To: driveline design. Subject: kick-off, propeller shaft

Our customer is launching a rear-wheel-drive car and needs a propeller shaft from the gearbox to the final drive. Volume is 50,000 a year.

**What it meets**
- A rubber flex disc at each end, with bolt faces 1,641 mm apart. Each disc offers the shaft three M12 bolts on a 110 mm circle, bushes with 18 mm spigots 2 mm long, and a 50 mm centre hole.
- A 16 h7 pilot pin at each end, which must centre the shaft. The pin's tip stops 8 mm short of the shaft's bolt face, and its working length is 21 mm.
- Two M8 threads in the floor, if wanted. They are 180 mm apart across the car and 842 mm ahead of the rear bolt face, in seats that face down, 53 mm below the shaft's axis. They may be 4 mm out along the car.

**Targets**
- Rare peak torque of 2,000 N m, without permanent set.
- Top speed of 6,000 rpm, with the first bending speed above 7,500 rpm. Balance to G 16 of ISO 21940-11.
- Running angle up to 3 degrees, and 15 degrees each way for fitting.
- Length change of 10 mm each way in running. For fitting, the shaft shortens by at least 22 mm.
- Turning parts inside 110 mm diameter, or 150 mm within 50 mm of the bolt faces.
- Mass under 13 kg.
- Road water, salt and grit from below. No greasing during the car's life.
- Driveline hum must not reach the floor.

We are a driveline maker with machining, gear cutting, forging, pressing, casting, heat treatment, welding, moulding and coating in house or close by. Suppliers offer bar, tube, composites, bearings, seals and fasteners.

---

**What the shaft has to carry**

At 2,000 N m, three bolts on a 55 mm radius take 2,000 / (3 × 0.055) = 12.1 kN each. The peak is rare, so I size against yield and treat fatigue as a test matter. The other hard demand is whirling at 6,000 rpm over a length of 1,641 mm.

**One tube whirls, two do not**

A plain steel tube of 60 x 2.5 mm, held at its ends over 1,641 mm, has its first bending speed at about 3,700 rpm. Bending speed rises in step with diameter, so 7,500 rpm would need a tube of about 120 mm, and the tunnel allows 110 mm.

I split the shaft and use the floor threads for a middle support. Bending speed goes with 1 / length², so 786 mm from the rear face to the joint gives 3,700 × (1,641 / 786)² = 16,000 rpm. The front half, about 800 mm from bearing to disc, gives about 15,500 rpm.

**Tube size follows torque**

With S355, shear yield is 355 / √3 = 205 MPa. A 50 x 2.5 mm tube reaches 237 MPa at the peak. A 60 x 2 mm tube passes in its plain length, but reaches 210 MPa where its ends are bored for the forgings. The 60 x 2.5 mm tube carries 160 MPa, and 169 MPa at the 55.3 mm seats. Both tubes use this section, 666 mm long at the rear and 643 mm at the front.

**A joint that bends far only in the fitter's hands**

A third rubber disc would suit 3 degrees, but not 15. A constant-velocity ball joint would do both, but needs ground tracks and a cage to remove a speed ripple of only ±0.14% (half the square of 3 degrees in radians). A cross joint is enough.

The cross has 20 mm journals in four cups, 82 mm over a pair. The needles' middle lies 30.35 mm from the centre, so each cup carries 2,000 / (2 × 0.03035) = 33 kN. Twenty-four needles of 3 x 13.8 mm, with 13.4 mm counted as effective, have a static rating of 44 × (1 − 3/23) × 24 × 3 × 13.4 = 36.9 kN. Needles 2 mm shorter would rate 31.4 kN against a load of 31.9 kN.

The yoke ears are closed eyes, which open from 49 mm apart to 66 mm at their tips so that the cross can be threaded in. Cups are pressed in, and yoke metal is staked over them. Each cup has a polyamide thrust disc, with channels that lead grease to the needles, and a two-lip seal in a steel case.

**The spline goes through the bearing**

Leaving length change to the discs would not get a sleeve off a 21 mm pin. A sliding spline next to the joint gives 25 mm in and 12 mm out. The stub yoke carries it, and its 29.57 mm tips pass through a 30 mm bearing bore.

There are 35 teeth of module 0.8. At full draw about 41 mm is engaged and the flanks carry 143 kN / (35 × 1.385 × 41.4 mm) = 71 MPa.

The price is a 25.9 mm neck, where the hob runs out. Its shear is 16 × 2,000,000 / (π × 25.9³) = 586 MPa, so it is induction-hardened to about 56 HRC and 5 mm deep. The case must also cover the 26 mm spline roots, at 580 MPa, and the 28 mm boot groove, at 464 MPa before its notch: the core yields in shear at about 850 / √3 = 490 MPa. A 35 mm bearing would allow a thicker neck, but in the same bracket it would cut the carrier's free gap from 9.5 to 6 mm.

A folded rubber boot seals the spline at the joint's end, and a pressed-in cap closes the other end, except for a 2 mm vent on the axis.

**Rubber between bearing and floor**

A sealed 6006 ball bearing sits in a drawn carrier. A 3 mm thick fold of chloroprene rubber joins this to a ring welded in the bracket. Its stiffness across the shaft is estimated at 20 N/mm, so about 60 N of shaft weight sinks it by 3 mm. Pressed-on shields turn on each side of the bearing and throw off water.

The bracket's 9 x 18 mm slots lie along the shaft. An M8 bolt can move 5 mm each way in them.

**Ends that centre on the pins**

Each three-arm flange holds a 31 mm sleeve that stands 29 mm proud: 8 mm to the pin's tip and 21 mm over the pin. A sintered bronze bush of 16.03 mm bore sits in 4 mm of nitrile rubber, so it can tilt while the disc flexes. A lip in front and a plug behind keep the grease in.

**Processes at 50,000 a year**

Flanges, yokes and spline hub are forged in 42CrMo4, quenched and tempered, then machined. This asks for draft and for machining stock on the fits. The cross is forged and the cups are cold-extruded in 16MnCr5, then case-hardened and ground.

Carrier, ring, shields, caps and sleeve shells are drawn from DC01, so each keeps one wall thickness and rounded bends. The bracket is pressed from the same steel. Rubber is moulded straight onto its metal inserts, except for the boot, which strips off a core.

The flanges, weld yoke and spline hub each have a 16 mm long spigot, pressed 0.08 mm tight into the tube. It centres the tube and backs a 70 degree groove for a MAG weld. The groove is only 1.75 mm deep. If no more than that fused, the weld would see 221 MPa, so it must penetrate the whole wall. These forgings are preheated and the seams tempered.

**Bought parts**

We buy the ball bearing, the needle rollers, the label, and two crimp rings for the boot.

**Order of assembly**

1. Press the grease cap into the hub. Press and weld the flanges, hub and weld yoke to their tubes, temper the seams and straighten each half.
2. Press the finished sleeves into the flanges.
3. Thread the cross into the weld yoke, and press in two loaded cups. Hook the stub yoke over the cross, press in the other two, and stake all four.
4. Press on the first shield, the support with its bearing, and the second shield.
5. Fit the boot, grease the spline, push on the front half and crimp the clamps.
6. Balance with welded weights, paint, and stick on the label.

**Check against the brief**

- **Disc faces, bolts and pins:** met. Faces are 1,641 mm apart, with three 13 mm holes on 110 mm, 18 mm seats 2.5 mm deep, noses of at most 48 mm in the 50 mm centre holes, and sleeves that cover the pins' 21 mm.
- **Floor threads:** met, with 5 mm of adjustment each way against 4 mm.
- **Peak torque:** to be tested. Tubes and needles pass on paper, the needles with only 12% in hand. The neck, spline roots and boot groove depend on a hardened case. The yoke ears are estimated at 670 MPa against a yield of about 850 MPa, with 800 to 900 MPa locally at the bore's inner edge. Past yield that edge takes a set, so the ears need more than their 7 mm of metal round the bore, unless a finer calculation clears them. This is the first place to strain-gauge.
- **Bending speed:** about 15,500 rpm on rigid ends. Discs and rubber lower it, so it is to be worked out with their stiffness, then tested.
- **Balance:** to be tested on every shaft. G 16 allows 16 / 628 = 0.025 mm of offset, and the spline's centring play can use 0.015 mm of it. The bushes add 0.015 to 0.024 mm on h7 pins, and the needles 0.025 mm at the joint. Together these can exceed the allowance, so closer fits must be worked out before release.
- **Angle:** met, 17.8 and 19.9 degrees each way about the cross's two axes, against 15.
- **Length change:** met, 12 mm out against 10, and 25 mm in against 22. At the end of the fitting push only 38 mm of spline is engaged, but no torque acts there.
- **Turning diameter:** met, 98 mm at the joint against 110, and 135 mm at the flanges against 150.
- **Mass:** the tubes weigh 1.309 m × 3.55 kg/m = 4.6 kg. The whole is estimated at 10 to 12 kg against 13 kg, and is to be weighed.
- **Water, salt, grit and lifetime grease:** to be tested.
- **Hum:** to be tested with the real rubber.
- **Volume:** the processes suit 50,000 a year. Tooling and unit cost are not costed.

design.py (build123d, millimetres) builds the pieces and their assembly, and ends with product, the parts list, where each made piece names the folder of its shop programs. Its other words: bodies: what moves as one, the first standing still; joins: how the copies of a body hold; joints: a tree, each at 0 in the pose drawn; holds_by: the pair that keeps a setting, or hand, or load; flexible: thin and springy; stops: copies that meet at the end of a range; springs: their two ends; order: each copy with the way it comes from, and how far; show: about six seconds of the product at work; stands: false if it is held, hung or bolted down; mounted: what a wall, door or bench holds; set: formed after fitting; comes_out: pulls right out; part_of: the larger machine; yearly: how many are made in a year; spec: the ratings, loads, sizes and flows of such a product.

FILE: design.py
"""Two-piece propeller shaft with a cross joint, a sliding spline and a rubber-mounted centre bearing."""
from math import acos, asin, atan, cos, degrees, hypot, pi, radians, sin, tan

from build123d import *


# Places along the shaft, from the middle of the cross; +x is the gearbox end
AXIS_Z, REAR_FACE, FRONT_FACE = 82, -786, 855
SUPPORT_X, BEARING_X, HUB_X = 36, 48, 105
REAR_WEIGHT_X, FRONT_WEIGHT_X, LABEL_X = -100, 788, 360
# Attitudes about the shaft, up from the near side
YOKE_ROLL, REAR_ROLL, FRONT_ROLL, SUPPORT_ROLL = 28, 93, 74, -12
REAR_WEIGHT_ROLL, FRONT_WEIGHT_ROLL = 100, 35
STUB_ROLL = YOKE_ROLL + 90

# Tubes and welds
TUBE_D, TUBE_WALL = 60, 2.5
BEAD_D, BEAD_W = 63.5, 8  # the ring beads are turned on the forgings, and form one wall of the weld groove
SEAT_D, SPIGOT_GRIP, SPIGOT_L = 55.3, 0.08, 16  # the spigots are pressed into the bored tube ends, and back the welds
ROOT_D, BEVEL_W = 56.5, 1  # a 70 degree groove down to the spigot's shoulder, which the weld fills
WEIGHT_L, WEIGHT_ARC, WEIGHT_T = 38, 50, 2
LABEL_W, LABEL_T = 64, 0.2
DRAFT = 5

# Flange, to suit a flex disc with M12 bolts on PCD 110
BOLT_CIRCLE, BOLT_HOLE, ARMS = 110, 13, 3  # ISO 273 fine holes
BUSH_SEAT_D, BUSH_SEAT_DEPTH = 18, 2.5  # takes the spigot of the disc's bush
ARM_W, ARM_BACK, ARM_BLEND, DISC_D = 25, 14, 20, 69
PAD_D, PAD_H = 21.5, 1
NOSE_D, NOSE_ROOT_D, NOSE_H = 35, 48, 6
FLANGE_L, FLANGE_HUB_D = 44, 59
POCKET_D, POCKET_DRAFT, FLANGE_FLOOR = 50, 7, 20

# Centring sleeve, for the car's 16 h7 pilot pins
SLEEVE_D, SLEEVE_OUT = 31, 29
SLEEVE_L, SLEEVE_T, SLEEVE_MOUTH, SLEEVE_BEND, SLEEVE_GRIP = 48, 1.5, 25, 1, 0.05
BUSH_BORE, BUSH_D, BUSH_L, BUSH_Z, BUSH_CHAMFER, LIP_D, LIP_Z = 16.03, 20, 14, 7, 0.6, 15.2, 3.5
LINING_D, PLUG_D, PLUG_H, PLUG_T, PLUG_BEND, PLUG_Z = 26, 26.5, 7, 0.8, 2, 40

# Cross joint, 30 x 82; the static rating of its needles is reached at 2200 N m
CUP_D, CUP_SPAN = 30, 82
CUP_L, CUP_FLOOR, CUP_GRIP = 20, 2.5, 0.05
THRUST_D, THRUST_T, THRUST_HOLE, CHANNEL_R, CHANNEL_DEPTH, CHANNELS = 25, 1, 6, 1.2, 0.3, 3  # the channels lead grease to the needles
JOURNAL_D, JOURNAL_FILLET, SHOULDER_D, SHOULDER_AT = 20, 1.5, 24, 19.5
CROSS_BALL, CROSS_T, CROTCH_R = 39, 27, 5
GREASE_D, GREASE_DEPTH, DRILL_POINT = 5, 10, 140
NEEDLE_D, NEEDLE_L, NEEDLES, NEEDLE_PLAY, NEEDLE_FLOAT = 3, 13.8, 24, 0.05, 0.25  # DIN 5402-3 needle rollers
CASE_T, CASE_BEND, CASE_H, CASE_HOLE, CASE_GRIP = 0.5, 0.5, 2.5, 21, 0.1  # the seal's steel case also stops the needles
SEAL_LIP_Z, SEAL_SQUEEZE = 1.5, 0.25
CASE_Z = CUP_FLOOR + THRUST_T + NEEDLE_L + 2 * NEEDLE_FLOAT
CUP_BORE = JOURNAL_D + 2 * NEEDLE_D + NEEDLE_PLAY
CUP_AT = CUP_SPAN / 2
JOURNAL_END = CUP_AT - CUP_FLOOR - THRUST_T
GREASE_TIP = JOURNAL_END - GREASE_DEPTH - GREASE_D / 2 / tan(radians(DRILL_POINT / 2))

# Yokes
EAR_R, EAR_FACE = 22, 44
GAP, GAP_TIP, GAP_KNEE, GAP_DRAFT = 49, 66, 3, 3  # the ears open toward their tips, so that the cross can be threaded in
RECESS_D = 32
LEDGE_AT, STAKE_D, STAKE_T = CUP_AT + 1.25, 28.6, 0.75
YOKE_L, YOKE_SHOULDER, YOKE_D, YOKE_BELLY_D, BOSS_D = 76, 46, 68, 84, 39
YOKE_THROAT, YOKE_THROAT_R, YOKE_FLOOR = 35, 14, 45
STUB_D, STUB_FACE, STUB_CHEEK, STUB_BACK, STUB_BACK_D, STUB_W = 98, 46, 16, 42, 52, 50
STUB_THROAT, STUB_THROAT_R, STUB_NECK_D = 21, 12, 39

# Centre bearing 6006-2RS C3, between two pressed-on shields
BEARING_BORE, BEARING_D, BEARING_W, INNER_RING_D, OUTER_RING_BORE = 30, 55, 13, 38, 47
SEAT_GRIP, SEAT_FILLET, COLLAR_D = 0.014, 0.8, 36
SHIELD_D, SHIELD_T, SHIELD_L, SHIELD_BEND, SHIELD_GRIP, SHIELD_GAP = 53, 1, 4.5, 1, 0.1, 0.1
DUST_SHIELD_BORE, COLLAR_SHIELD_BORE = BEARING_BORE + SEAT_GRIP - SHIELD_GRIP, COLLAR_D - SHIELD_GRIP
SEAT_END = BEARING_X + BEARING_W + SHIELD_L

# Sliding involute spline, centred on its ground tips; hobbed to full depth with 25 degree flanks in place of 30
MODULE, TEETH, PRESSURE_ANGLE, BACKLASH, TIP_PLAY = 0.8, 35, 25, 0.06, 0.03
HUB_MINOR_D, NECK_D, SPLINE_X, STUB_L, HUB_SPLINE_L = 26.8, 25.9, 93, 165, 54
PLUNGE, DRAW = 25, 12  # pushed together, the shaft clears a pilot pin that is 21 deep
LEAD_D, LEAD_ANGLE, NECK_FILLET = 31, 30, 3  # the hub's lead-in is also its stop, on a cone of the stub
HUB_MAJOR_D, SPLINE_ROOT_D = MODULE * (TEETH + 2), MODULE * (TEETH - 2.5)
SPLINE_D = HUB_MAJOR_D - TIP_PLAY

# Spline hub, its grease cap, and the boot
HUB_L, HUB_D, HUB_NECK_D, HUB_NECK_L, HUB_CONE_END = 63, 59, 44, 11, 34
HUB_NOSE_D, HUB_NOSE_L, HUB_GROOVE_D, HUB_GROOVE_W = 40, 7, 38.4, 3
CAP_D, CAP_T, CAP_BEND, CAP_L, CAP_SEAT, CAP_GRIP, CAP_VENT = 34, 1, 2.5, 35, 8, 0.1, 2  # the vent lies on the axis, where no grease stays
BOOT_X, BOOT_SEAT_D, BOOT_SEAT_W, BOOT_SEAT_R = 66, 28, 4, 1.5
BOOT_T, BOOT_BEND, BOOT_ROOT_D, BOOT_CRESTS = 1.2, 1.1, 32.5, (58, 53, 48)  # 70 Shore A
CUFF_L, CUFF_T, CUFF_STRETCH = 6, 2.3, 0.5
CLAMP_W, CLAMP_T, CLAMP_SQUEEZE = 5, 0.6, 0.3
HUB_GROOVE_Z, BOOT_SEAT_X = (HUB_NOSE_L - HUB_GROOVE_W) / 2, BOOT_X + (CUFF_L - BOOT_SEAT_W) / 2
HUB_FLOOR = HUB_SPLINE_L + CAP_SEAT

# Centre support, for two M8 bolts
ARCH_R, WINDOW_D, BRACKET_T, BRACKET_BEND, SKIRT_W = 54, 90, 2, 4, 22
FOOT_DROP, FOOT_SPAN, FOOT_W, FOOT_LIP, LEG_SPAN, LEG_BEND, KNEE_DROP = 53, 208, 38, 9, 138, 10, 20
SLOT_SPAN, SLOT_L, SLOT_W, SLOT_Z = 180, 18, 9, 20
RING_T, CARRIER_T, CARRIER_BEND, CARRIER_LIP_D, CARRIER_LIP_Z = 1.5, 1.5, 3, 71, 7
CARRIER_HOLE, CARRIER_CORNER, CARRIER_GRIP = 49, 1, 0.04
FOLD_T, FOLD_END = 3, 32  # 70 Shore A, about 20 N/mm across the shaft
RING_D = 2 * (ARCH_R - BRACKET_T)
CARRIER_FLOOR = BEARING_X + BEARING_W - SUPPORT_X

REAR_TUBE_L = -REAR_FACE - FLANGE_L - YOKE_L
FRONT_TUBE_L = FRONT_FACE - FLANGE_L - HUB_X - HUB_L


def outline(corners):
    """A face through (x, y) corners; a third number is the radius of that corner."""
    with BuildSketch() as sketch:
        Polygon(*[c[:2] for c in corners], align=None)
        for x, y, *radius in corners:
            if radius:
                fillet(sketch.vertices().sort_by_distance((x, y, 0))[0], radius[0])
    return sketch.sketch


def turned(corners):
    """The solid that (r, z) corners give when they are revolved about z."""
    with BuildPart() as body:
        with BuildSketch(Plane.XZ):
            add(outline(corners))
        revolve(axis=Axis.Z)
    return body.part


def both_sides(corners):
    """The corners of a right half, followed by their mirror images."""
    return corners + [(-x, *rest) for x, *rest in reversed(corners)]


def cup_section(d, t, bend, height, hole=0):
    """A drawn cup that stands on z = 0."""
    return [(hole / 2, 0), (d / 2, 0, bend + t), (d / 2, height), (d / 2 - t, height), (d / 2 - t, t, bend), (hole / 2, t)]


def weld_end(z, d):
    """Spigot, shoulder at z, wall of the weld groove and double bead, down to a body of diameter d."""
    r, bead = (SEAT_D + SPIGOT_GRIP) / 2, BEAD_D / 2
    return [(r - 0.6, z + SPIGOT_L), (r, z + SPIGOT_L - 2), (r, z), (ROOT_D / 2, z), (bead, z - 3, 1),
            (bead - 0.9, z - 4.4, 0.6), (bead, z - 5.8, 1), (d / 2, z - BEAD_W)]


def pocket(z, floor):
    """The forged hollow behind a weld end, from its floor out to its mouth."""
    mouth = z + SPIGOT_L
    return [(0, floor), (POCKET_D / 2 - (mouth - floor) * tan(radians(POCKET_DRAFT)), floor, 4), (POCKET_D / 2, mouth)]


TUBE_SEAT = [(SEAT_D / 2 + 0.3, 0), (SEAT_D / 2, 0.4), (SEAT_D / 2, SPIGOT_L), (TUBE_D / 2 - TUBE_WALL, SPIGOT_L + 1)]
TUBE_BEVEL = [(ROOT_D / 2, 0), (TUBE_D / 2, BEVEL_W)]


def tube_of(length):
    """Both ends are bored for a spigot and bevelled for the weld."""
    end = TUBE_SEAT[::-1] + TUBE_BEVEL
    with BuildPart() as tube:
        with BuildSketch(Plane.XZ):
            add(outline(end + [(r, length - z) for r, z in reversed(end)]))
        revolve(axis=Axis.Z)
    return tube.part


def make_rear_tube():
    return tube_of(REAR_TUBE_L)


def make_front_tube():
    return tube_of(FRONT_TUBE_L)


FLANGE_HUB = weld_end(FLANGE_L, FLANGE_HUB_D) + [(FLANGE_HUB_D / 2, ARM_BACK, 3), (DISC_D / 2 - 1, ARM_BACK)]
FLANGE_NOSE = [(FLANGE_HUB_D / 2, PAD_H), (NOSE_ROOT_D / 2, PAD_H, 3), (NOSE_D / 2, -NOSE_H)]
FLANGE_LEAD_IN = [(SLEEVE_D / 2 + 0.5, -NOSE_H), (SLEEVE_D / 2, 1.2 - NOSE_H)]
FLANGE_PARTING = (PAD_H + ARM_BACK) / 2


def flange_star(stock=0):
    """The three forged arms, with their bolt pads."""
    with BuildPart() as star:
        with BuildSketch(Plane.XY.offset(FLANGE_PARTING)) as plan:
            Circle(DISC_D / 2)
            with PolarLocations(BOLT_CIRCLE / 4, ARMS):
                SlotCenterToCenter(BOLT_CIRCLE / 2, ARM_W)
            fillet([v for v in plan.vertices() if abs(Vector(v.X, v.Y).length - DISC_D / 2) < 0.01 and abs(v.Y) > 1], ARM_BLEND)
        extrude(plan.sketch, amount=ARM_BACK + stock - FLANGE_PARTING, taper=DRAFT)
        extrude(plan.sketch, amount=FLANGE_PARTING - PAD_H, dir=(0, 0, -1), taper=DRAFT)
        levels = star.edges().group_by(Axis.Z)
        fillet(levels[0] + levels[-1] if stock else levels[0], 1.5)
        with Locations((0, 0, PAD_H)), PolarLocations(BOLT_CIRCLE / 2, ARMS):
            Cone(PAD_D / 2 - (PAD_H + stock) / 2, PAD_D / 2 - 0.2, PAD_H + stock, align=(Align.CENTER, Align.CENTER, Align.MAX))
    return star.part


def make_flange():
    with BuildPart() as flange:
        add(flange_star())
        add(turned(pocket(FLANGE_L, FLANGE_FLOOR) + FLANGE_HUB + FLANGE_NOSE + [(0, -NOSE_H)]))
        add(turned([(0, -NOSE_H), *FLANGE_LEAD_IN, (SLEEVE_D / 2, FLANGE_L), (0, FLANGE_L)]), mode=Mode.SUBTRACT)
        with Locations(Plane.XY.rotated((180, 0, 0))), PolarLocations(BOLT_CIRCLE / 2, ARMS):
            CounterBoreHole(BOLT_HOLE / 2, BUSH_SEAT_D / 2, BUSH_SEAT_DEPTH)
    return flange.part


def make_sleeve_shell():
    with BuildPart() as shell:
        with BuildSketch(Plane.XZ):
            add(outline(cup_section(SLEEVE_D + SLEEVE_GRIP, SLEEVE_T, SLEEVE_BEND, SLEEVE_L, SLEEVE_MOUTH)))
        revolve(axis=Axis.Z)
    return shell.part


def make_sleeve_bush():
    with BuildPart() as bush:
        with BuildSketch(Plane.XY.offset(BUSH_Z)):
            Circle(BUSH_D / 2)
            Circle(BUSH_BORE / 2, mode=Mode.SUBTRACT)
        extrude(amount=BUSH_L)
        chamfer(bush.edges().filter_by(GeomType.CIRCLE).group_by(SortBy.RADIUS)[0], BUSH_CHAMFER)
    return bush.part


def make_sleeve_rubber():
    wall, mouth, back = (SLEEVE_D + SLEEVE_GRIP) / 2 - SLEEVE_T, SLEEVE_MOUTH / 2, BUSH_Z + BUSH_L
    lining = [(mouth, SLEEVE_T), (wall, SLEEVE_T, SLEEVE_BEND), (wall, SLEEVE_L), (LINING_D / 2 + 0.1, SLEEVE_L), (LINING_D / 2 - 0.2, back, 1)]
    seat = [(BUSH_D / 2, back), (BUSH_D / 2, BUSH_Z), (BUSH_BORE / 2 + BUSH_CHAMFER, BUSH_Z)]
    lip = [(LIP_D / 2, LIP_Z), (LIP_D / 2 + 0.8, LIP_Z - 1.5), (LIP_D / 2 + 1.8, LIP_Z - 1.5), (BUSH_D / 2 + 0.4, LIP_Z + 1.5, 0.5), (mouth - 0.3, LIP_Z + 1.5, 0.5)]
    with BuildPart() as rubber:
        with BuildSketch(Plane.XZ):
            add(outline(lining + seat + lip))
        revolve(axis=Axis.Z)
    return rubber.part


def make_sleeve_plug():
    with BuildPart() as plug:
        with BuildSketch(Plane.XZ):
            add(outline(cup_section(PLUG_D, PLUG_T, PLUG_BEND, PLUG_H)))
        revolve(axis=Axis.Z)
    return plug.part


def throat(depth, radius):
    """The room between two ears; the ears point to -z."""
    flare = (GAP_TIP - GAP) / 2 / (EAR_R - GAP_KNEE)
    root = GAP / 2 - (depth + GAP_KNEE) * tan(radians(GAP_DRAFT))
    return outline(both_sides([(GAP_TIP / 2 + 10 * flare, -EAR_R - 10), (GAP / 2, -GAP_KNEE, 10), (root, depth, radius)]))


def cheek(radius, corners):
    """A fork seen along its bores: a round tip, then the (y, z) corners of one side, up to the axis."""
    with BuildSketch() as side:
        with BuildLine():
            tip = CenterArc((0, 0), radius, 180, 180)
            Polyline(tip @ 1, *corners, *[(-y, z) for y, z in corners[-2::-1]], tip @ 0)
        make_face()
    return side.sketch


def through_ears(corners):
    """The solid of revolution along x whose one end has these (r, x) corners."""
    return turned(corners + [(r, -x, *rest) for r, x, *rest in reversed(corners)]).rotate(Axis.Y, 90)


def cup_seats(staked=True):
    """Both bores of a fork. Staking pushes the ledge of each recess down, into a lip over the cup."""
    lip_top, bore, recess, lip = CUP_AT + STAKE_T, CUP_D / 2, RECESS_D / 2, STAKE_D / 2
    if staked:
        step = [(bore, CUP_AT), (lip, CUP_AT), (lip, lip_top), (recess, lip_top)]
    else:
        step = [(bore, LEDGE_AT), (recess, LEDGE_AT)]
    return through_ears(step + [(recess, STUB_D / 2), (0, STUB_D / 2)])


YOKE_CHEEK = [(YOKE_D / 2 + 0.5, YOKE_SHOULDER - 2), (YOKE_D / 2 + 0.5, YOKE_L), (0, YOKE_L)]
YOKE_NECK = weld_end(YOKE_L, TUBE_D) + [(TUBE_D / 2, YOKE_SHOULDER, 1), (YOKE_D / 2, YOKE_SHOULDER)]


def weld_fork():
    """The forged fork of the weld yoke, up to its shoulder, before its bosses are faced; the dies open along z."""
    lean, r = tan(radians(DRAFT)), BOSS_D / 2
    boss = [(r + 9, EAR_FACE - 13), (r + 1, EAR_FACE - 3, 6), (r - 1, EAR_FACE + 3), (0, EAR_FACE + 3)]
    with BuildPart() as fork:
        add(turned([(0, -EAR_R), (YOKE_BELLY_D / 2 - EAR_R * lean, -EAR_R), (YOKE_BELLY_D / 2, 0), (YOKE_D / 2, YOKE_SHOULDER), (0, YOKE_SHOULDER)]))
        add(through_ears(boss))
        with BuildSketch(Plane.YZ):
            add(cheek(EAR_R, YOKE_CHEEK))
        extrude(amount=STUB_D, both=True, mode=Mode.INTERSECT)
        with BuildSketch(Plane.XZ):
            add(throat(YOKE_THROAT, YOKE_THROAT_R))
        extrude(amount=YOKE_D, both=True, mode=Mode.SUBTRACT)
    return fork.part


def make_weld_yoke(staked=True):
    with BuildPart() as yoke:
        add(weld_fork())
        Box(2 * EAR_FACE, STUB_D, 2 * STUB_D, mode=Mode.INTERSECT)
        add(turned(pocket(YOKE_L, YOKE_FLOOR) + YOKE_NECK + [(YOKE_D / 2 - 1, YOKE_FLOOR - 2), (0, YOKE_FLOOR - 2)]))
        add(turned(pocket(YOKE_L, YOKE_FLOOR) + [(0, YOKE_L + SPIGOT_L)]), mode=Mode.SUBTRACT)
        add(cup_seats(staked), mode=Mode.SUBTRACT)
    return yoke.part


def lead_in(r):
    """How far behind the hub's nose its lead-in has this radius."""
    return (LEAD_D / 2 - r) / tan(radians(LEAD_ANGLE))


def stub_shank(grind=0):
    """Spline, hob run-out, stop cone, boot land, bearing seat and collar, from the tip inward."""
    land, neck, seat, stop = SPLINE_D / 2, NECK_D / 2, (BEARING_BORE + SEAT_GRIP) / 2 + grind, HUB_X - PLUNGE
    spline = [(neck - 0.5, STUB_L), (land + grind, STUB_L - 3), (land + grind, SPLINE_X + 3)]
    run_out = [(neck, SPLINE_X, NECK_FILLET), (neck, stop + lead_in(neck), NECK_FILLET), (land, stop + lead_in(land))]
    return spline + run_out + [(land, SEAT_END + 0.5), (seat, SEAT_END - 0.5), (seat, BEARING_X + grind, SEAT_FILLET), (COLLAR_D / 2 + grind, BEARING_X + grind),
                               (COLLAR_D / 2 + grind, STUB_BACK, 1.2), (STUB_NECK_D / 2, STUB_BACK)]


def flank(radii, backlash):
    """Points on the involute flank of the tooth gap on +x; the gap is wider by the backlash."""
    pitch, angle = MODULE * TEETH / 2, radians(PRESSURE_ANGLE)
    half_gap = (MODULE * pi / 2 + backlash) / 2 / pitch
    rolls = [acos(pitch * cos(angle) / r) for r in radii]
    return [Vector(r, 0).rotate(Axis.Z, degrees(half_gap + tan(a) - a - tan(angle) + angle)) for r, a in zip(radii, rolls)]


def tooth_gap(inner, outer, backlash):
    left = flank((inner / 2, (inner + outer) / 4, outer / 2), backlash)
    right = [Vector(p.X, -p.Y) for p in left]
    with BuildSketch() as gap:
        with BuildLine():
            ThreePointArc(*left)
            Line(left[2], right[2])
            ThreePointArc(*right)
            Line(right[0], left[0])
        make_face()
    return gap.sketch


def stub_fork():
    """The forged fork of the stub yoke; it is parted at y = 0."""
    with BuildPart() as fork:
        add(turned([(0, -STUB_W), (STUB_D / 2, -STUB_W), (STUB_D / 2, STUB_CHEEK, 5), (STUB_BACK_D / 2, STUB_BACK), (0, STUB_BACK)]))
        with BuildSketch(Plane.YZ):
            add(cheek(EAR_R, [(STUB_W / 2, STUB_BACK - 4), (0, STUB_BACK - 0.7)]))
        extrude(amount=STUB_D, both=True, mode=Mode.INTERSECT)
        rims = [e for e in fork.edges() if e.geom_type in (GeomType.BSPLINE, GeomType.HYPERBOLA) or e.geom_type == GeomType.LINE and abs(e.center().X) > STUB_FACE]
        fillet(rims, 2.5)
        with BuildSketch(Plane.XZ):
            add(throat(STUB_THROAT, STUB_THROAT_R))
        extrude(amount=STUB_W, both=True, taper=-DRAFT, mode=Mode.SUBTRACT)
        fillet([e for e in fork.edges(Select.NEW) if abs(e.center().Y) > 1], 2)
    return fork.part


STUB_FOOT = [(STUB_BACK_D / 2, STUB_BACK - 6), (0, STUB_BACK - 6)]


def make_stub_yoke(staked=True):
    with BuildPart() as yoke:
        add(stub_fork())
        add(turned(stub_shank() + STUB_FOOT + [(0, STUB_L)]))
        Box(2 * STUB_FACE, STUB_W, 3 * STUB_L, mode=Mode.INTERSECT)
        with BuildSketch(Plane.XZ):
            with Locations((BOOT_SEAT_D / 2, BOOT_SEAT_X)):
                RectangleRounded(BOOT_SEAT_W, BOOT_SEAT_W, BOOT_SEAT_R, align=Align.MIN)
        revolve(axis=Axis.Z, mode=Mode.SUBTRACT)
        with BuildSketch(Plane.XY.offset(SPLINE_X)), PolarLocations(0, TEETH):
            add(tooth_gap(SPLINE_ROOT_D, BEARING_BORE, BACKLASH))
        extrude(amount=STUB_L - SPLINE_X, mode=Mode.SUBTRACT)
        add(cup_seats(staked), mode=Mode.SUBTRACT)
    return yoke.part


def journal(grind=0):
    """One journal, from its end to the seal shoulder."""
    r, end = JOURNAL_D / 2 + grind, JOURNAL_END + grind
    return [(r - 0.3, end), (r, end - 0.3), (r, SHOULDER_AT + grind, JOURNAL_FILLET), (SHOULDER_D / 2, SHOULDER_AT + grind)]


def cross_with(arm):
    """A flattened ball with four arms, which are blended into it; arm: their (r, z) corners from the axis to the shoulder."""
    ball, r = CROSS_BALL / 2 - 0.02, SHOULDER_D / 2
    blend = asin((r + CROTCH_R) / (ball + CROTCH_R))
    root, neck = ball * cos(blend), (ball + CROTCH_R) * cos(blend)
    with BuildPart() as branch:
        with BuildSketch(Plane.XZ):
            with BuildLine():
                crotch = RadiusArc((ball * sin(blend), root), (r, neck), CROTCH_R)
                Polyline(crotch @ 1, (0, neck), (0, root), crotch @ 0)
            make_face()
        revolve(axis=Axis.Z)
        add(turned(arm + [(r, neck), (0, neck)]))
    with BuildPart() as cross:
        Sphere(CROSS_BALL / 2, rotation=(0, 0, 45))
        with PolarLocations(0, 4):
            add(branch.part.rotate(Axis.Y, 90))
        Box(2 * CUP_SPAN, 2 * CUP_SPAN, CROSS_T, mode=Mode.INTERSECT)
    return cross.part

def make_cross():
    return cross_with([(0, GREASE_TIP), (GREASE_D / 2, JOURNAL_END - GREASE_DEPTH), (GREASE_D / 2, JOURNAL_END), *journal()])


def cup_profile(grind=0):
    r, bore = (CUP_D + CUP_GRIP) / 2 + grind, CUP_BORE / 2 - grind
    return [(0, 0), (r, 0, 0.5), (r, CUP_L - 1), (r - 0.3, CUP_L), (bore, CUP_L), (bore, CUP_FLOOR, 0.3), (0, CUP_FLOOR)]


def make_cup():
    with BuildPart() as cup:
        with BuildSketch(Plane.XZ):
            add(outline(cup_profile()))
        revolve(axis=Axis.Z)
    return cup.part


def make_thrust_disc():
    with BuildPart() as disc:
        with BuildSketch(Plane.XY.offset(CUP_FLOOR)):
            Circle(THRUST_D / 2)
            Circle(THRUST_HOLE / 2, mode=Mode.SUBTRACT)
        extrude(amount=THRUST_T)
        for way, turn in ((-1, 0), (1, 180 / CHANNELS)):
            with Locations((0, 0, CUP_FLOOR + THRUST_T / 2 + way * (THRUST_T / 2 + CHANNEL_R - CHANNEL_DEPTH))), PolarLocations(THRUST_D / 3, CHANNELS, turn):
                Cylinder(CHANNEL_R, THRUST_D / 2, rotation=(0, 90, 0), mode=Mode.SUBTRACT)
    return disc.part


def make_needle():
    with BuildPart() as needle:
        Cylinder(NEEDLE_D / 2, NEEDLE_L, align=(Align.CENTER, Align.CENTER, Align.MIN))
    return needle.part


CASE_SECTION = cup_section(CUP_BORE + CASE_GRIP, CASE_T, CASE_BEND, CASE_H, CASE_HOLE)


def make_seal_case():
    with BuildPart() as case:
        with BuildSketch(Plane.XZ):
            add(outline(CASE_SECTION))
        revolve(axis=Axis.Z)
    return case.part


def make_cup_seal():
    """One lip runs on the journal, and a dust lip on its shoulder."""
    wall, lip, top = (CUP_BORE + CASE_GRIP) / 2 - CASE_T, JOURNAL_D / 2 - SEAL_SQUEEZE, CUP_AT - SHOULDER_AT - CASE_Z + SEAL_SQUEEZE
    in_case = [(CASE_HOLE / 2, CASE_T), (wall, CASE_T, CASE_BEND), (wall, CASE_H), (wall + CASE_T, CASE_H), (wall + CASE_T, CASE_H + 0.6)]
    lips = [(SHOULDER_D / 2 - 0.1, top), (SHOULDER_D / 2 - 0.6, top), (SHOULDER_D / 2 - 1.2, CASE_H), (lip, SEAL_LIP_Z + 0.3), (lip, SEAL_LIP_Z)]
    with BuildPart() as seal:
        with BuildSketch(Plane.XZ):
            add(outline(in_case + lips))
        revolve(axis=Axis.Z)
    return seal.part


def make_bearing_inner():
    with BuildPart() as ring:
        with BuildSketch(Plane.XZ):
            add(outline([(BEARING_BORE / 2, 0, 1), (INNER_RING_D / 2, 0), (INNER_RING_D / 2, BEARING_W), (BEARING_BORE / 2, BEARING_W, 1)]))
        revolve(axis=Axis.Z)
    return ring.part


def make_bearing_outer():
    seal, bore, r = INNER_RING_D / 2 + 0.05, OUTER_RING_BORE / 2, BEARING_D / 2
    with BuildPart() as ring:
        with BuildSketch(Plane.XZ):
            add(outline([(seal, 0.5), (bore, 0.5), (bore, 0), (r, 0, 1), (r, BEARING_W, 1), (bore, BEARING_W), (bore, BEARING_W - 0.5), (seal, BEARING_W - 0.5)]))
        revolve(axis=Axis.Z)
    return ring.part


def shield_section(bore):
    """A flat rim on z = 0, with a drawn collar."""
    r, rim, t = bore / 2, SHIELD_D / 2, SHIELD_T
    return [(r, SHIELD_L), (r, 0, SHIELD_BEND + t), (rim, 0)], [(r + t, SHIELD_L), (r + t, t, SHIELD_BEND), (rim, t)]


def shield_with(bore):
    inside, outside = shield_section(bore)
    with BuildPart() as shield:
        with BuildSketch(Plane.XZ):
            add(outline(inside + outside[::-1]))
        revolve(axis=Axis.Z)
    return shield.part


def make_dust_shield():
    return shield_with(DUST_SHIELD_BORE)


def make_collar_shield():
    return shield_with(COLLAR_SHIELD_BORE)


def carrier_section(grind=0):
    bore, floor, t = (BEARING_D - CARRIER_GRIP) / 2 - grind, CARRIER_FLOOR, CARRIER_T
    inside = [(CARRIER_LIP_D / 2, CARRIER_LIP_Z), (bore, CARRIER_LIP_Z, CARRIER_BEND + t), (bore, floor, CARRIER_CORNER), (CARRIER_HOLE / 2, floor)]
    outside = [(CARRIER_LIP_D / 2, CARRIER_LIP_Z + t), (bore + t, CARRIER_LIP_Z + t, CARRIER_BEND), (bore + t, floor + t, CARRIER_CORNER + t), (CARRIER_HOLE / 2, floor + t)]
    return inside, outside


def make_carrier():
    inside, outside = carrier_section()
    with BuildPart() as carrier:
        with BuildSketch(Plane.XZ):
            add(outline(inside + outside[::-1]))
        revolve(axis=Axis.Z)
    return carrier.part


RING_SECTION = cup_section(RING_D, RING_T, BRACKET_BEND - RING_T, SKIRT_W - BRACKET_T, WINDOW_D)


def make_support_ring():
    with BuildPart() as ring:
        with BuildSketch(Plane.XZ), Locations((0, BRACKET_T)):
            add(outline(RING_SECTION))
        revolve(axis=Axis.Z)
    return ring.part


def make_diaphragm():
    ring, window, front = RING_D / 2 - RING_T, WINDOW_D / 2, BRACKET_T + RING_T
    (lip, lip_z), (hub, *_) = carrier_section()[1][:2]
    fold = (window - lip) / 2 - 0.4
    on_ring = [(window, front), (ring, front, BRACKET_BEND - RING_T), (ring, SKIRT_W - 7), (window + FOLD_T, SKIRT_W - 6, 1.5)]
    back = [(window + FOLD_T - 0.3, FOLD_END, fold + FOLD_T), (lip - FOLD_T + 0.3, FOLD_END, fold + FOLD_T)]
    on_carrier = [(lip - FOLD_T, CARRIER_FLOOR - 6, 1.5), (hub, CARRIER_FLOOR - 7), (hub, lip_z, CARRIER_BEND), (lip, lip_z)]
    hollow = [(lip + 0.3, FOLD_END - FOLD_T, fold), (window - 0.3, FOLD_END - FOLD_T, fold)]
    with BuildPart() as diaphragm:
        with BuildSketch(Plane.XZ):
            add(outline(on_ring + back + on_carrier + hollow))
        revolve(axis=Axis.Z)
    return diaphragm.part


def bracket_plan(inset=0):
    """Arch, legs and the tops of the feet, run on past the trim line."""
    leg, reach = (LEG_SPAN / 2, -FOOT_DROP), FOOT_SPAN / 2 + 30
    lean = degrees(acos(ARCH_R / hypot(*leg)) - atan(2 * FOOT_DROP / LEG_SPAN))
    with BuildSketch() as plan:
        with BuildLine():
            arch = CenterArc((0, 0), ARCH_R, lean, 90 - lean)
            Polyline(arch @ 0, leg, (reach, -FOOT_DROP), (reach, -reach), (0, -reach), (0, ARCH_R))
        make_face()
        fillet(plan.vertices().sort_by_distance((*leg, 0))[0], LEG_BEND)
        mirror(about=Plane.YZ)
        if inset:
            offset(amount=-inset, kind=Kind.INTERSECTION)
    return plan.sketch


def bracket_form(inset=0):
    """The solid that the bracket's outside (0) or inside (one thickness) lies on."""
    with BuildPart() as form:
        with BuildSketch(Plane.XY.offset(inset)):
            add(bracket_plan(inset))
        extrude(amount=2 * FOOT_W)
        fillet(form.edges().group_by(Axis.Z)[0].filter_by(lambda e: e.bounding_box().min.Y > -FOOT_DROP - 5), BRACKET_BEND + BRACKET_T - inset)
    return form.part


BRACKET_TRIM = both_sides([(FOOT_SPAN / 2, ARCH_R + 5), (FOOT_SPAN / 2, -FOOT_DROP - FOOT_LIP, 2), (LEG_SPAN / 2 - 2, -FOOT_DROP - FOOT_LIP, 3), (LEG_SPAN / 2 - 14, -ARCH_R, 20)])


def make_bracket():
    with BuildPart() as bracket:
        add(bracket_form())
        add(bracket_form(BRACKET_T), mode=Mode.SUBTRACT)
        with BuildSketch():
            add(outline(BRACKET_TRIM))
            Circle(WINDOW_D / 2, mode=Mode.SUBTRACT)
        extrude(amount=FOOT_W, mode=Mode.INTERSECT)
        with BuildSketch(Plane.YZ):
            add(outline([(ARCH_R + 5, SKIRT_W), (5, SKIRT_W, 20), (-KNEE_DROP, FOOT_W), (ARCH_R + 5, FOOT_W)]))
        extrude(amount=FOOT_SPAN, both=True, mode=Mode.SUBTRACT)
        with BuildSketch(Plane.XZ.offset(FOOT_DROP)), Locations((0, SLOT_Z)), GridLocations(SLOT_SPAN, 0, 2, 1):
            RectangleRounded(SLOT_W, SLOT_L, 3)
        extrude(amount=BRACKET_T + 1, both=True, mode=Mode.SUBTRACT)
    return bracket.part


HUB_BACK = weld_end(HUB_L, HUB_D) + [(HUB_D / 2, HUB_CONE_END, 10)]
HUB_FRONT = [(HUB_NOSE_D / 2 - 0.6, 0), (HUB_NOSE_D / 2, 1), (HUB_NOSE_D / 2, HUB_NOSE_L), (HUB_NECK_D / 2, HUB_NOSE_L), (HUB_NECK_D / 2, HUB_NECK_L + 2, 10)]
HUB_LEAD_IN = [(r, lead_in(r)) for r in (LEAD_D / 2, NECK_D / 2)]
HUB_CAP_SEAT = [(CAP_D / 2 + 0.5, HUB_FLOOR), (CAP_D / 2, HUB_FLOOR - 1), (CAP_D / 2, HUB_SPLINE_L)]
CAP_SECTION = cup_section(CAP_D + CAP_GRIP, CAP_T, CAP_BEND, CAP_L, CAP_VENT)


def hub_spline():
    with BuildSketch() as spline:
        Circle(HUB_MAJOR_D / 2)
        with PolarLocations(0, TEETH):
            add(tooth_gap(HUB_MINOR_D, HUB_MAJOR_D + 0.3, 0), mode=Mode.SUBTRACT)
    return spline.sketch


def make_spline_hub():
    with BuildPart() as hub:
        add(turned([(0, HUB_SPLINE_L)] + HUB_CAP_SEAT[::-1] + pocket(HUB_L, HUB_FLOOR)[1:] + HUB_BACK + HUB_FRONT[::-1] + HUB_LEAD_IN + [(0, lead_in(NECK_D / 2))]))
        with BuildSketch(Plane.XZ), Locations((HUB_GROOVE_D / 2, HUB_GROOVE_Z)):
            Rectangle(3, HUB_GROOVE_W, align=Align.MIN)
        revolve(axis=Axis.Z, mode=Mode.SUBTRACT)
        extrude(hub_spline(), amount=HUB_SPLINE_L, mode=Mode.SUBTRACT)
    return hub.part


def make_grease_cap():
    with BuildPart() as cap:
        with BuildSketch(Plane.XZ):
            add(outline(CAP_SECTION))
        revolve(axis=Axis.Z)
    return cap.part


def cuff(seat_d, groove_d, groove_w, length):
    """The section of one end of the boot, about its middle: a bead inside, and a bed for the clamp outside."""
    bore, bead, bed = (seat_d - CUFF_STRETCH) / 2, (groove_d - CUFF_STRETCH) / 2, seat_d / 2 + CUFF_T
    side = [(bead, groove_w / 2 - 0.5), (bore, groove_w / 2), (bore, length / 2), (bed + 0.3, length / 2), (bed + 0.3, CLAMP_W / 2), (bed, CLAMP_W / 2)]
    return outline([(r, -z) for r, z in reversed(side)] + side)


def make_boot():
    nose = HUB_X - BOOT_X
    small, large = (SPLINE_D + CUFF_T) / 2, (HUB_NOSE_D + CUFF_T) / 2
    radii = [d / 2 for crest in BOOT_CRESTS for d in (BOOT_ROOT_D, crest)][1:]
    step = (nose - CUFF_L - 2) / (len(radii) + 0.5)
    folds = [(r, CUFF_L + 1 + k * step) for k, r in enumerate(radii, 1)]
    with BuildPart() as boot:
        with BuildSketch(Plane.XZ):
            with BuildLine():
                FilletPolyline((small, CUFF_L - 1), (small, CUFF_L + 1), *folds, (large, nose - 1), (large, nose + 1), radius=BOOT_BEND)
                offset(amount=BOOT_T / 2)
            make_face()
            with Locations((0, CUFF_L / 2)):
                add(cuff(SPLINE_D, BOOT_SEAT_D, BOOT_SEAT_W, CUFF_L))
            with Locations((0, nose + HUB_NOSE_L / 2)):
                add(cuff(HUB_NOSE_D, HUB_GROOVE_D, HUB_GROOVE_W, HUB_NOSE_L))
        revolve(axis=Axis.Z)
    return boot.part


def clamp_on(seat_d):
    """An earless ring, as it is crimped onto a cuff of the boot."""
    bore = seat_d / 2 + CUFF_T - CLAMP_SQUEEZE
    with BuildPart() as clamp:
        Cylinder(bore + CLAMP_T, CLAMP_W)
        Hole(bore)
    return clamp.part


def make_small_clamp():
    return clamp_on(SPLINE_D)


def make_large_clamp():
    return clamp_on(HUB_NOSE_D)


def make_balance_weight():
    with BuildPart() as weight:
        with BuildSketch(Plane.XZ.rotated((0, 0, -WEIGHT_ARC / 2))), Locations((TUBE_D / 2, 0)):
            Rectangle(WEIGHT_T, WEIGHT_L, align=(Align.MIN, Align.CENTER))
        revolve(axis=Axis.Z, revolution_arc=WEIGHT_ARC)
    return weight.part


def make_label():
    with BuildPart() as label:
        with BuildSketch(Plane.XZ), Locations((TUBE_D / 2, 0)):
            Rectangle(LABEL_T, LABEL_W, align=Align.MIN)
        revolve(axis=Axis.Z, revolution_arc=300)
    return label.part


def across(roll):
    """The direction square to the shaft, so many degrees up from the near side."""
    return Vector(0, -cos(radians(roll)), sin(radians(roll)))


def at(x, roll=0, way=1):
    """A place on the shaft: z along it, to the front (1) or rear (-1), and x across it."""
    return Location(Plane((x, 0, AXIS_Z), across(roll), (way, 0, 0)))


FORWARD, BACK, CENTRE = Vector(1, 0, 0), Vector(-1, 0, 0), Vector(0, 0, AXIS_Z)
CUP_WAYS = [across(YOKE_ROLL + turn) for turn in (0, 180, 90, 270)]

if __name__ == "__main__":
    flanges = [at(REAR_FACE, REAR_ROLL), at(FRONT_FACE, FRONT_ROLL, -1)]
    sleeves = [place * Pos(0, 0, -SLEEVE_OUT) for place in flanges]
    cups = [Location(Plane(CENTRE + way * CUP_AT, FORWARD, -way)) for way in CUP_WAYS]
    needles = [cup * place * Pos(0, 0, CUP_FLOOR + THRUST_T + NEEDLE_FLOAT) for cup in cups for place in PolarLocations((JOURNAL_D + CUP_BORE) / 4, NEEDLES)]
    support = at(SUPPORT_X, SUPPORT_ROLL + 180)
    flange, shell, rubber, bush, plug = make_flange(), make_sleeve_shell(), make_sleeve_rubber(), make_sleeve_bush(), make_sleeve_plug()
    cup, disc, case, seal, needle = make_cup(), make_thrust_disc(), make_seal_case(), make_cup_seal(), make_needle()
    weight = make_balance_weight()
    assembly = Compound(children=[
        support * make_bracket(),  # Support bracket-1
        support * make_support_ring(),  # Support ring-1
        support * make_diaphragm(),  # Diaphragm-1
        support * make_carrier(),  # Bearing carrier-1
        at(BEARING_X) * make_bearing_outer(),  # Bearing outer ring-1
        at(BEARING_X) * make_bearing_inner(),  # Bearing inner ring-1
        at(BEARING_X - SHIELD_GAP - SHIELD_L) * make_collar_shield(),  # Collar shield-1
        at(SEAT_END + SHIELD_GAP, way=-1) * make_dust_shield(),  # Dust shield-1
        at(0, STUB_ROLL) * make_stub_yoke(),  # Stub yoke-1
        at(0, YOKE_ROLL) * make_cross(),  # Cross-1
        at(0, YOKE_ROLL, -1) * make_weld_yoke(),  # Weld yoke-1
        *[place * cup for place in cups],  # Bearing cup
        *[place * disc for place in cups],  # Thrust disc
        *[place * Pos(0, 0, CASE_Z) * case for place in cups],  # Seal case
        *[place * Pos(0, 0, CASE_Z) * seal for place in cups],  # Cup seal
        *[place * needle for place in needles],  # Needle
        at(BOOT_X) * make_boot(),  # Boot-1
        at(BOOT_X + CUFF_L / 2) * make_small_clamp(),  # Small boot clamp-1
        at(HUB_X + HUB_NOSE_L / 2) * make_large_clamp(),  # Large boot clamp-1
        at(HUB_X, STUB_ROLL) * make_spline_hub(),  # Spline hub-1
        at(HUB_X + HUB_SPLINE_L + CAP_L, way=-1) * make_grease_cap(),  # Grease cap-1
        at(REAR_FACE + FLANGE_L) * make_rear_tube(),  # Rear tube-1
        at(HUB_X + HUB_L) * make_front_tube(),  # Front tube-1
        *[place * flange for place in flanges],  # Flange
        *[place * shell for place in sleeves],  # Sleeve shell
        *[place * rubber for place in sleeves],  # Sleeve rubber
        *[place * bush for place in sleeves],  # Sleeve bush
        *[place * Pos(0, 0, PLUG_Z) * plug for place in sleeves],  # Sleeve plug
        at(REAR_WEIGHT_X, REAR_WEIGHT_ROLL) * weight,  # Balance weight-1
        at(FRONT_WEIGHT_X, FRONT_WEIGHT_ROLL) * weight,  # Balance weight-2
        at(LABEL_X, -105) * make_label(),  # Label-1
    ])


def copies(name, *numbers):
    return [f"{name}-{n}" for n in numbers]


def needles_in(n):
    return copies("Needle", *range((n - 1) * NEEDLES + 1, n * NEEDLES + 1))


def cup_set(*numbers):
    return [copy for n in numbers for copy in [f"Bearing cup-{n}", f"Thrust disc-{n}", f"Seal case-{n}", f"Cup seal-{n}", *needles_in(n)]]


def shaft_end(n):
    return [f"{name}-{n}" for name in ("Flange", "Sleeve shell", "Sleeve rubber", "Sleeve bush", "Sleeve plug", "Balance weight")]


def put(names, way=None, travel=None, **more):
    return {"put": [names] if isinstance(names, str) else names, **({"from": list(way), "travel": travel} if way else {}), **more}


def made(folder, material, finish):
    return {"folder": folder, "material": material, "finish": finish}


def loaded_cup(n):
    way, row = -CUP_WAYS[n - 1], needles_in(n)
    inside = [f"Thrust disc-{n}", row[::2], row[1::2], f"Seal case-{n}", f"Cup seal-{n}"]
    return {"group": f"cup {n}", "steps": [put(f"Bearing cup-{n}"), *[put(names, way, CUP_L + 2) for names in inside]]}


def sleeve(n, inward):
    return {"group": f"sleeve {n}", "steps": [put(f"Sleeve shell-{n}"), put(f"Sleeve rubber-{n}", inward, 60), put(f"Sleeve bush-{n}", inward, 60), put(f"Sleeve plug-{n}", inward, 20)]}


def threaded(bore, opening, fork_moves=False):
    """The cross rocks deep into one eye, tilts out past the other ear, and is drawn away; or the fork does so about the cross."""
    axis, way = bore.cross(opening), -1 if fork_moves else 1
    rock, tilt, *moves = (bore * a + opening * b for a, b in (ROCK_PIVOT, TILT_PIVOT, *THREAD_PATH))
    if fork_moves:
        tilt = rock + (tilt - rock).rotate(Axis((0, 0, 0), axis), -THREAD_ROCK)
        moves = [-move.rotate(Axis((0, 0, 0), axis), -THREAD_ROCK - THREAD_TILT) for move in moves]
    return {"turn": {"at": CENTRE + rock, "axis": axis, "angle": way * THREAD_ROCK},
            "lead": way * 360 * TILT_CREEP / THREAD_TILT, "at": CENTRE + tilt, "path": [axis * TILT_CREEP, *moves]}


def running(turn):
    """The two hinges of the cross, while the shaft turns with its rear half held to one side."""
    bend, roll = radians(SHOW_BEND), radians(YOKE_ROLL - turn)
    return {"spin": turn, "stub hinge": degrees(atan(tan(bend) * cos(roll))), "yoke hinge": degrees(asin(sin(bend) * sin(roll)))}


STUB_SWING, YOKE_SWING, SHOW_BEND = 17.8, 19.9, 6  # the yokes meet at the ends of each swing
ROCK_PIVOT, THREAD_ROCK, TILT_PIVOT, THREAD_TILT, TILT_CREEP, THREAD_PATH = (-28, -148), 4, (-33.5, 10), 24, 0.1, [(17.5, 10), (0, 60)]
TUBE_ENDS = [("Flange-1", "Rear tube-1"), ("Weld yoke-1", "Rear tube-1"), ("Flange-2", "Front tube-1"), ("Spline hub-1", "Front tube-1")]
PAINT = "#3b3a38 paint"

product = {
    "name": "Two-piece propeller shaft",
    "yearly": 50000,
    "part_of": "car",
    "stands": False,
    "mounted": ["Support bracket-1"],  # in the car, pilot pins and flex discs also carry both ends

    # The 42CrMo4 forgings are quenched and tempered to 32 HRC before they are machined; their seams are preheated and tempered
    "pieces": {
        "Support bracket": made("support_bracket", "steel DC01", "#55534f paint"),
        "Support ring": made("support_ring", "steel DC01", "#55534f paint"),
        "Diaphragm": made("diaphragm", "rubber CR", "black rubber"),
        "Bearing carrier": made("bearing_carrier", "steel DC01", "blackened steel"),
        "Bearing outer ring": {"bought": "ball bearing 6006-2RS C3 30 x 55 x 13", "material": "bearing steel 100Cr6", "finish": "steel"},
        "Bearing inner ring": {"bought": "ball bearing 6006-2RS C3 30 x 55 x 13", "material": "bearing steel 100Cr6", "finish": "steel"},
        "Collar shield": made("collar_shield", "steel DC01", "blackened steel"),
        "Dust shield": made("dust_shield", "steel DC01", "blackened steel"),
        "Stub yoke": {**made("stub_yoke", "alloy steel 42CrMo4", PAINT), "set": True},
        "Weld yoke": {**made("weld_yoke", "alloy steel 42CrMo4", PAINT), "set": True},
        "Cross": made("cross", "case-hardening steel 16MnCr5", "blackened steel"),
        "Bearing cup": made("bearing_cup", "case-hardening steel 16MnCr5", "blackened steel"),
        "Thrust disc": made("thrust_disc", "PA6", "white plastic"),
        "Seal case": made("seal_case", "steel DC01", "blackened steel"),
        "Cup seal": made("cup_seal", "rubber NBR", "black rubber"),
        "Needle": {"bought": "needle roller DIN 5402-3 3 x 13.8", "material": "bearing steel 100Cr6", "finish": "steel"},
        "Boot": made("boot", "rubber CR", "black rubber"),
        "Small boot clamp": {"bought": "earless crimp ring 33.5 x 5 x 0.6", "material": "stainless steel 304", "finish": "blackened steel"},
        "Large boot clamp": {"bought": "earless crimp ring 44 x 5 x 0.6", "material": "stainless steel 304", "finish": "blackened steel"},
        "Spline hub": made("spline_hub", "alloy steel 42CrMo4", PAINT),
        "Grease cap": made("grease_cap", "steel DC01", "blackened steel"),
        "Rear tube": made("rear_tube", "structural steel S355", PAINT),
        "Front tube": made("front_tube", "structural steel S355", PAINT),
        "Flange": made("flange", "alloy steel 42CrMo4", PAINT),
        "Sleeve shell": made("sleeve_shell", "steel DC01", "blackened steel"),
        "Sleeve rubber": made("sleeve_rubber", "rubber NBR", "black rubber"),
        "Sleeve bush": made("sleeve_bush", "sintered bronze", "bronze"),
        "Sleeve plug": made("sleeve_plug", "steel DC01", "zinc steel"),
        "Balance weight": made("balance_weight", "steel DC01", PAINT),
        "Label": {"bought": "blank self-adhesive film label 64 x 157", "material": "PET", "finish": "#c9b396 plastic", "flexible": True},
    },
    # The bearing floats a few millimetres in its diaphragm, the bushes tilt in their rubber, and the needles roll in their cups
    "bodies": {
        "support": ["Support bracket-1", "Support ring-1", "Diaphragm-1", "Bearing carrier-1", "Bearing outer ring-1"],
        "stub": ["Stub yoke-1", "Bearing inner ring-1", "Collar shield-1", "Dust shield-1", "Boot-1", "Small boot clamp-1", *cup_set(3, 4)],
        "cross": ["Cross-1"],
        "rear half": ["Weld yoke-1", "Rear tube-1", *shaft_end(1), *cup_set(1, 2)],
        "front half": ["Spline hub-1", "Grease cap-1", "Large boot clamp-1", "Front tube-1", "Label-1", *shaft_end(2)],
    },
    "joins": [
        *[[end, tube, kind] for end, tube in TUBE_ENDS for kind in ("press", "weld")],
        # Projection and spot welds
        ["Balance weight-1", "Rear tube-1", "weld"], ["Balance weight-2", "Front tube-1", "weld"],
        ["Support ring-1", "Support bracket-1", "weld"],
        # Bonds, fits and catches
        ["Diaphragm-1", "Support ring-1", "overmould"], ["Diaphragm-1", "Bearing carrier-1", "overmould"],
        ["Bearing outer ring-1", "Bearing carrier-1", "press"], ["Bearing inner ring-1", "Stub yoke-1", "press"],
        ["Collar shield-1", "Stub yoke-1", "press"], ["Dust shield-1", "Stub yoke-1", "press"], ["Grease cap-1", "Spline hub-1", "press"],
        ["Boot-1", "Stub yoke-1", "snap"], ["Small boot clamp-1", "Boot-1", "crimp"], ["Label-1", "Front tube-1", "glue"],
        *[[yoke, f"Bearing cup-{n}", kind] for yoke, pair in (("Weld yoke-1", (1, 2)), ("Stub yoke-1", (3, 4))) for n in pair for kind in ("press", "stake")],
        *[[f"Seal case-{n}", f"{other}-{n}", kind] for n in (1, 2, 3, 4) for other, kind in (("Bearing cup", "press"), ("Cup seal", "overmould"))],
        *[[f"{a}-{n}", f"{b}-{n}", kind] for n in (1, 2) for a, b, kind in (
            ("Sleeve shell", "Flange", "press"), ("Sleeve rubber", "Sleeve shell", "overmould"),
            ("Sleeve rubber", "Sleeve bush", "overmould"), ("Sleeve plug", "Sleeve rubber", "press"))],
    ],
    "joints": [
        {"name": "spin", "type": "hinge", "on": "support", "moves": "stub", "at": [BEARING_X + BEARING_W / 2, 0, AXIS_Z], "axis": FORWARD},
        {"name": "stub hinge", "type": "hinge", "on": "stub", "moves": "cross", "at": CENTRE, "axis": across(STUB_ROLL), "range": [-STUB_SWING, STUB_SWING], "holds_by": "load"},
        {"name": "yoke hinge", "type": "hinge", "on": "cross", "moves": "rear half", "at": CENTRE, "axis": across(YOKE_ROLL), "range": [-YOKE_SWING, YOKE_SWING], "holds_by": "load"},
        # The spline works from -PLUNGE to DRAW; it goes further only when the halves are parted, with the large clamp cut off the boot
        {"name": "plunge", "type": "slide", "on": "stub", "moves": "front half", "at": [HUB_X, 0, AXIS_Z], "axis": FORWARD, "range": [-PLUNGE, STUB_L - HUB_X], "comes_out": True},
    ],
    "stops": [
        {"joint": "plunge", "at": -PLUNGE, "between": ["Spline hub-1", "Stub yoke-1"]},
        *[{"joint": joint, "at": side * swing, "between": ["Weld yoke-1", "Stub yoke-1"]} for joint, swing in (("stub hinge", STUB_SWING), ("yoke hinge", YOKE_SWING)) for side in (-1, 1)],
    ],
    # The boot is clamped to stub and hub, and folds and stretches between them; it is too weak a spring to move the spline
    "springs": [{"copy": "Boot-1", "from": ["stub", [BOOT_X, 0, AXIS_Z]], "to": ["front half", [HUB_X + HUB_NOSE_L, 0, AXIS_Z]]}],
    "spec": {"size": [1700, None, None], "grams": 10000, "rpm": 6000, "use": "vehicle, outdoor", "mates": [["Flange-1", "PCD 110"], ["Flange-2", "PCD 110"]],
             "loads": [{"joint": "spin", "newton_metres": 2000}]},
    # The diaphragm, the cup seals and the sleeve rubbers are not slid in, but moulded onto their inserts
    # Cups, needles, seals, sleeves and the spline are greased as they go together
    # Each half is straightened after welding; the boot's clamps go on wide, and are crimped once the halves are joined
    "order": [
        {"group": "rear half", "steps": [put("Rear tube-1"), put("Flange-1", BACK, 30), put("Weld yoke-1", FORWARD, 30)]},
        put("@rear half"),
        sleeve(1, FORWARD), put("@sleeve 1", BACK, 40),
        put("Cross-1", **threaded(across(YOKE_ROLL), FORWARD)),
        *[step for n in (1, 2) for step in (loaded_cup(n), put(f"@cup {n}", CUP_WAYS[n - 1], 30))],
        put("Stub yoke-1", **threaded(across(STUB_ROLL), BACK, fork_moves=True)),
        *[step for n in (3, 4) for step in (loaded_cup(n), put(f"@cup {n}", CUP_WAYS[n - 1], 30))],
        put("Collar shield-1", FORWARD, STUB_L),
        {"group": "support", "steps": [put("Support bracket-1"), put("Support ring-1", FORWARD, 50), put("Diaphragm-1", FORWARD, 50), put("Bearing carrier-1", BACK, 50),
                                       put(["Bearing outer ring-1", "Bearing inner ring-1"], BACK, 40)]},
        put("@support", FORWARD, STUB_L),
        put("Dust shield-1", FORWARD, STUB_L),
        {"group": "boot", "steps": [put("Boot-1"), put("Small boot clamp-1", BACK, 20), put("Large boot clamp-1", FORWARD, 20)]},
        put("@boot", FORWARD, STUB_L),
        sleeve(2, BACK),
        {"group": "front half", "steps": [put("Spline hub-1"), put("Grease cap-1", FORWARD, 40), put("Front tube-1", FORWARD, 40), put("Flange-2", FORWARD, 30),
                                          put("@sleeve 2", FORWARD, 40)]},
        put("@front half", FORWARD, STUB_L - HUB_X + 10),
        # The whole shaft is balanced, which decides the weights' mass and place; tubes and weights are bare until then, and are painted last
        put("Balance weight-1", across(REAR_WEIGHT_ROLL), 20), put("Balance weight-2", across(FRONT_WEIGHT_ROLL), 20),
        put("Label-1", in_place="wound"),  # it is rolled on, once round
    ],
    "show": [
        {"move": {"plunge": -PLUNGE}, "seconds": 0.6},
        {"move": {"plunge": DRAW, **running(0)}, "seconds": 0.9},
        *[{"move": running(turn), "seconds": 0.16, "steady": True} for turn in range(30, 721, 30)],
        {"move": {"plunge": 0, "stub hinge": 0, "yoke hinge": 0}, "seconds": 0.7},
    ],
}
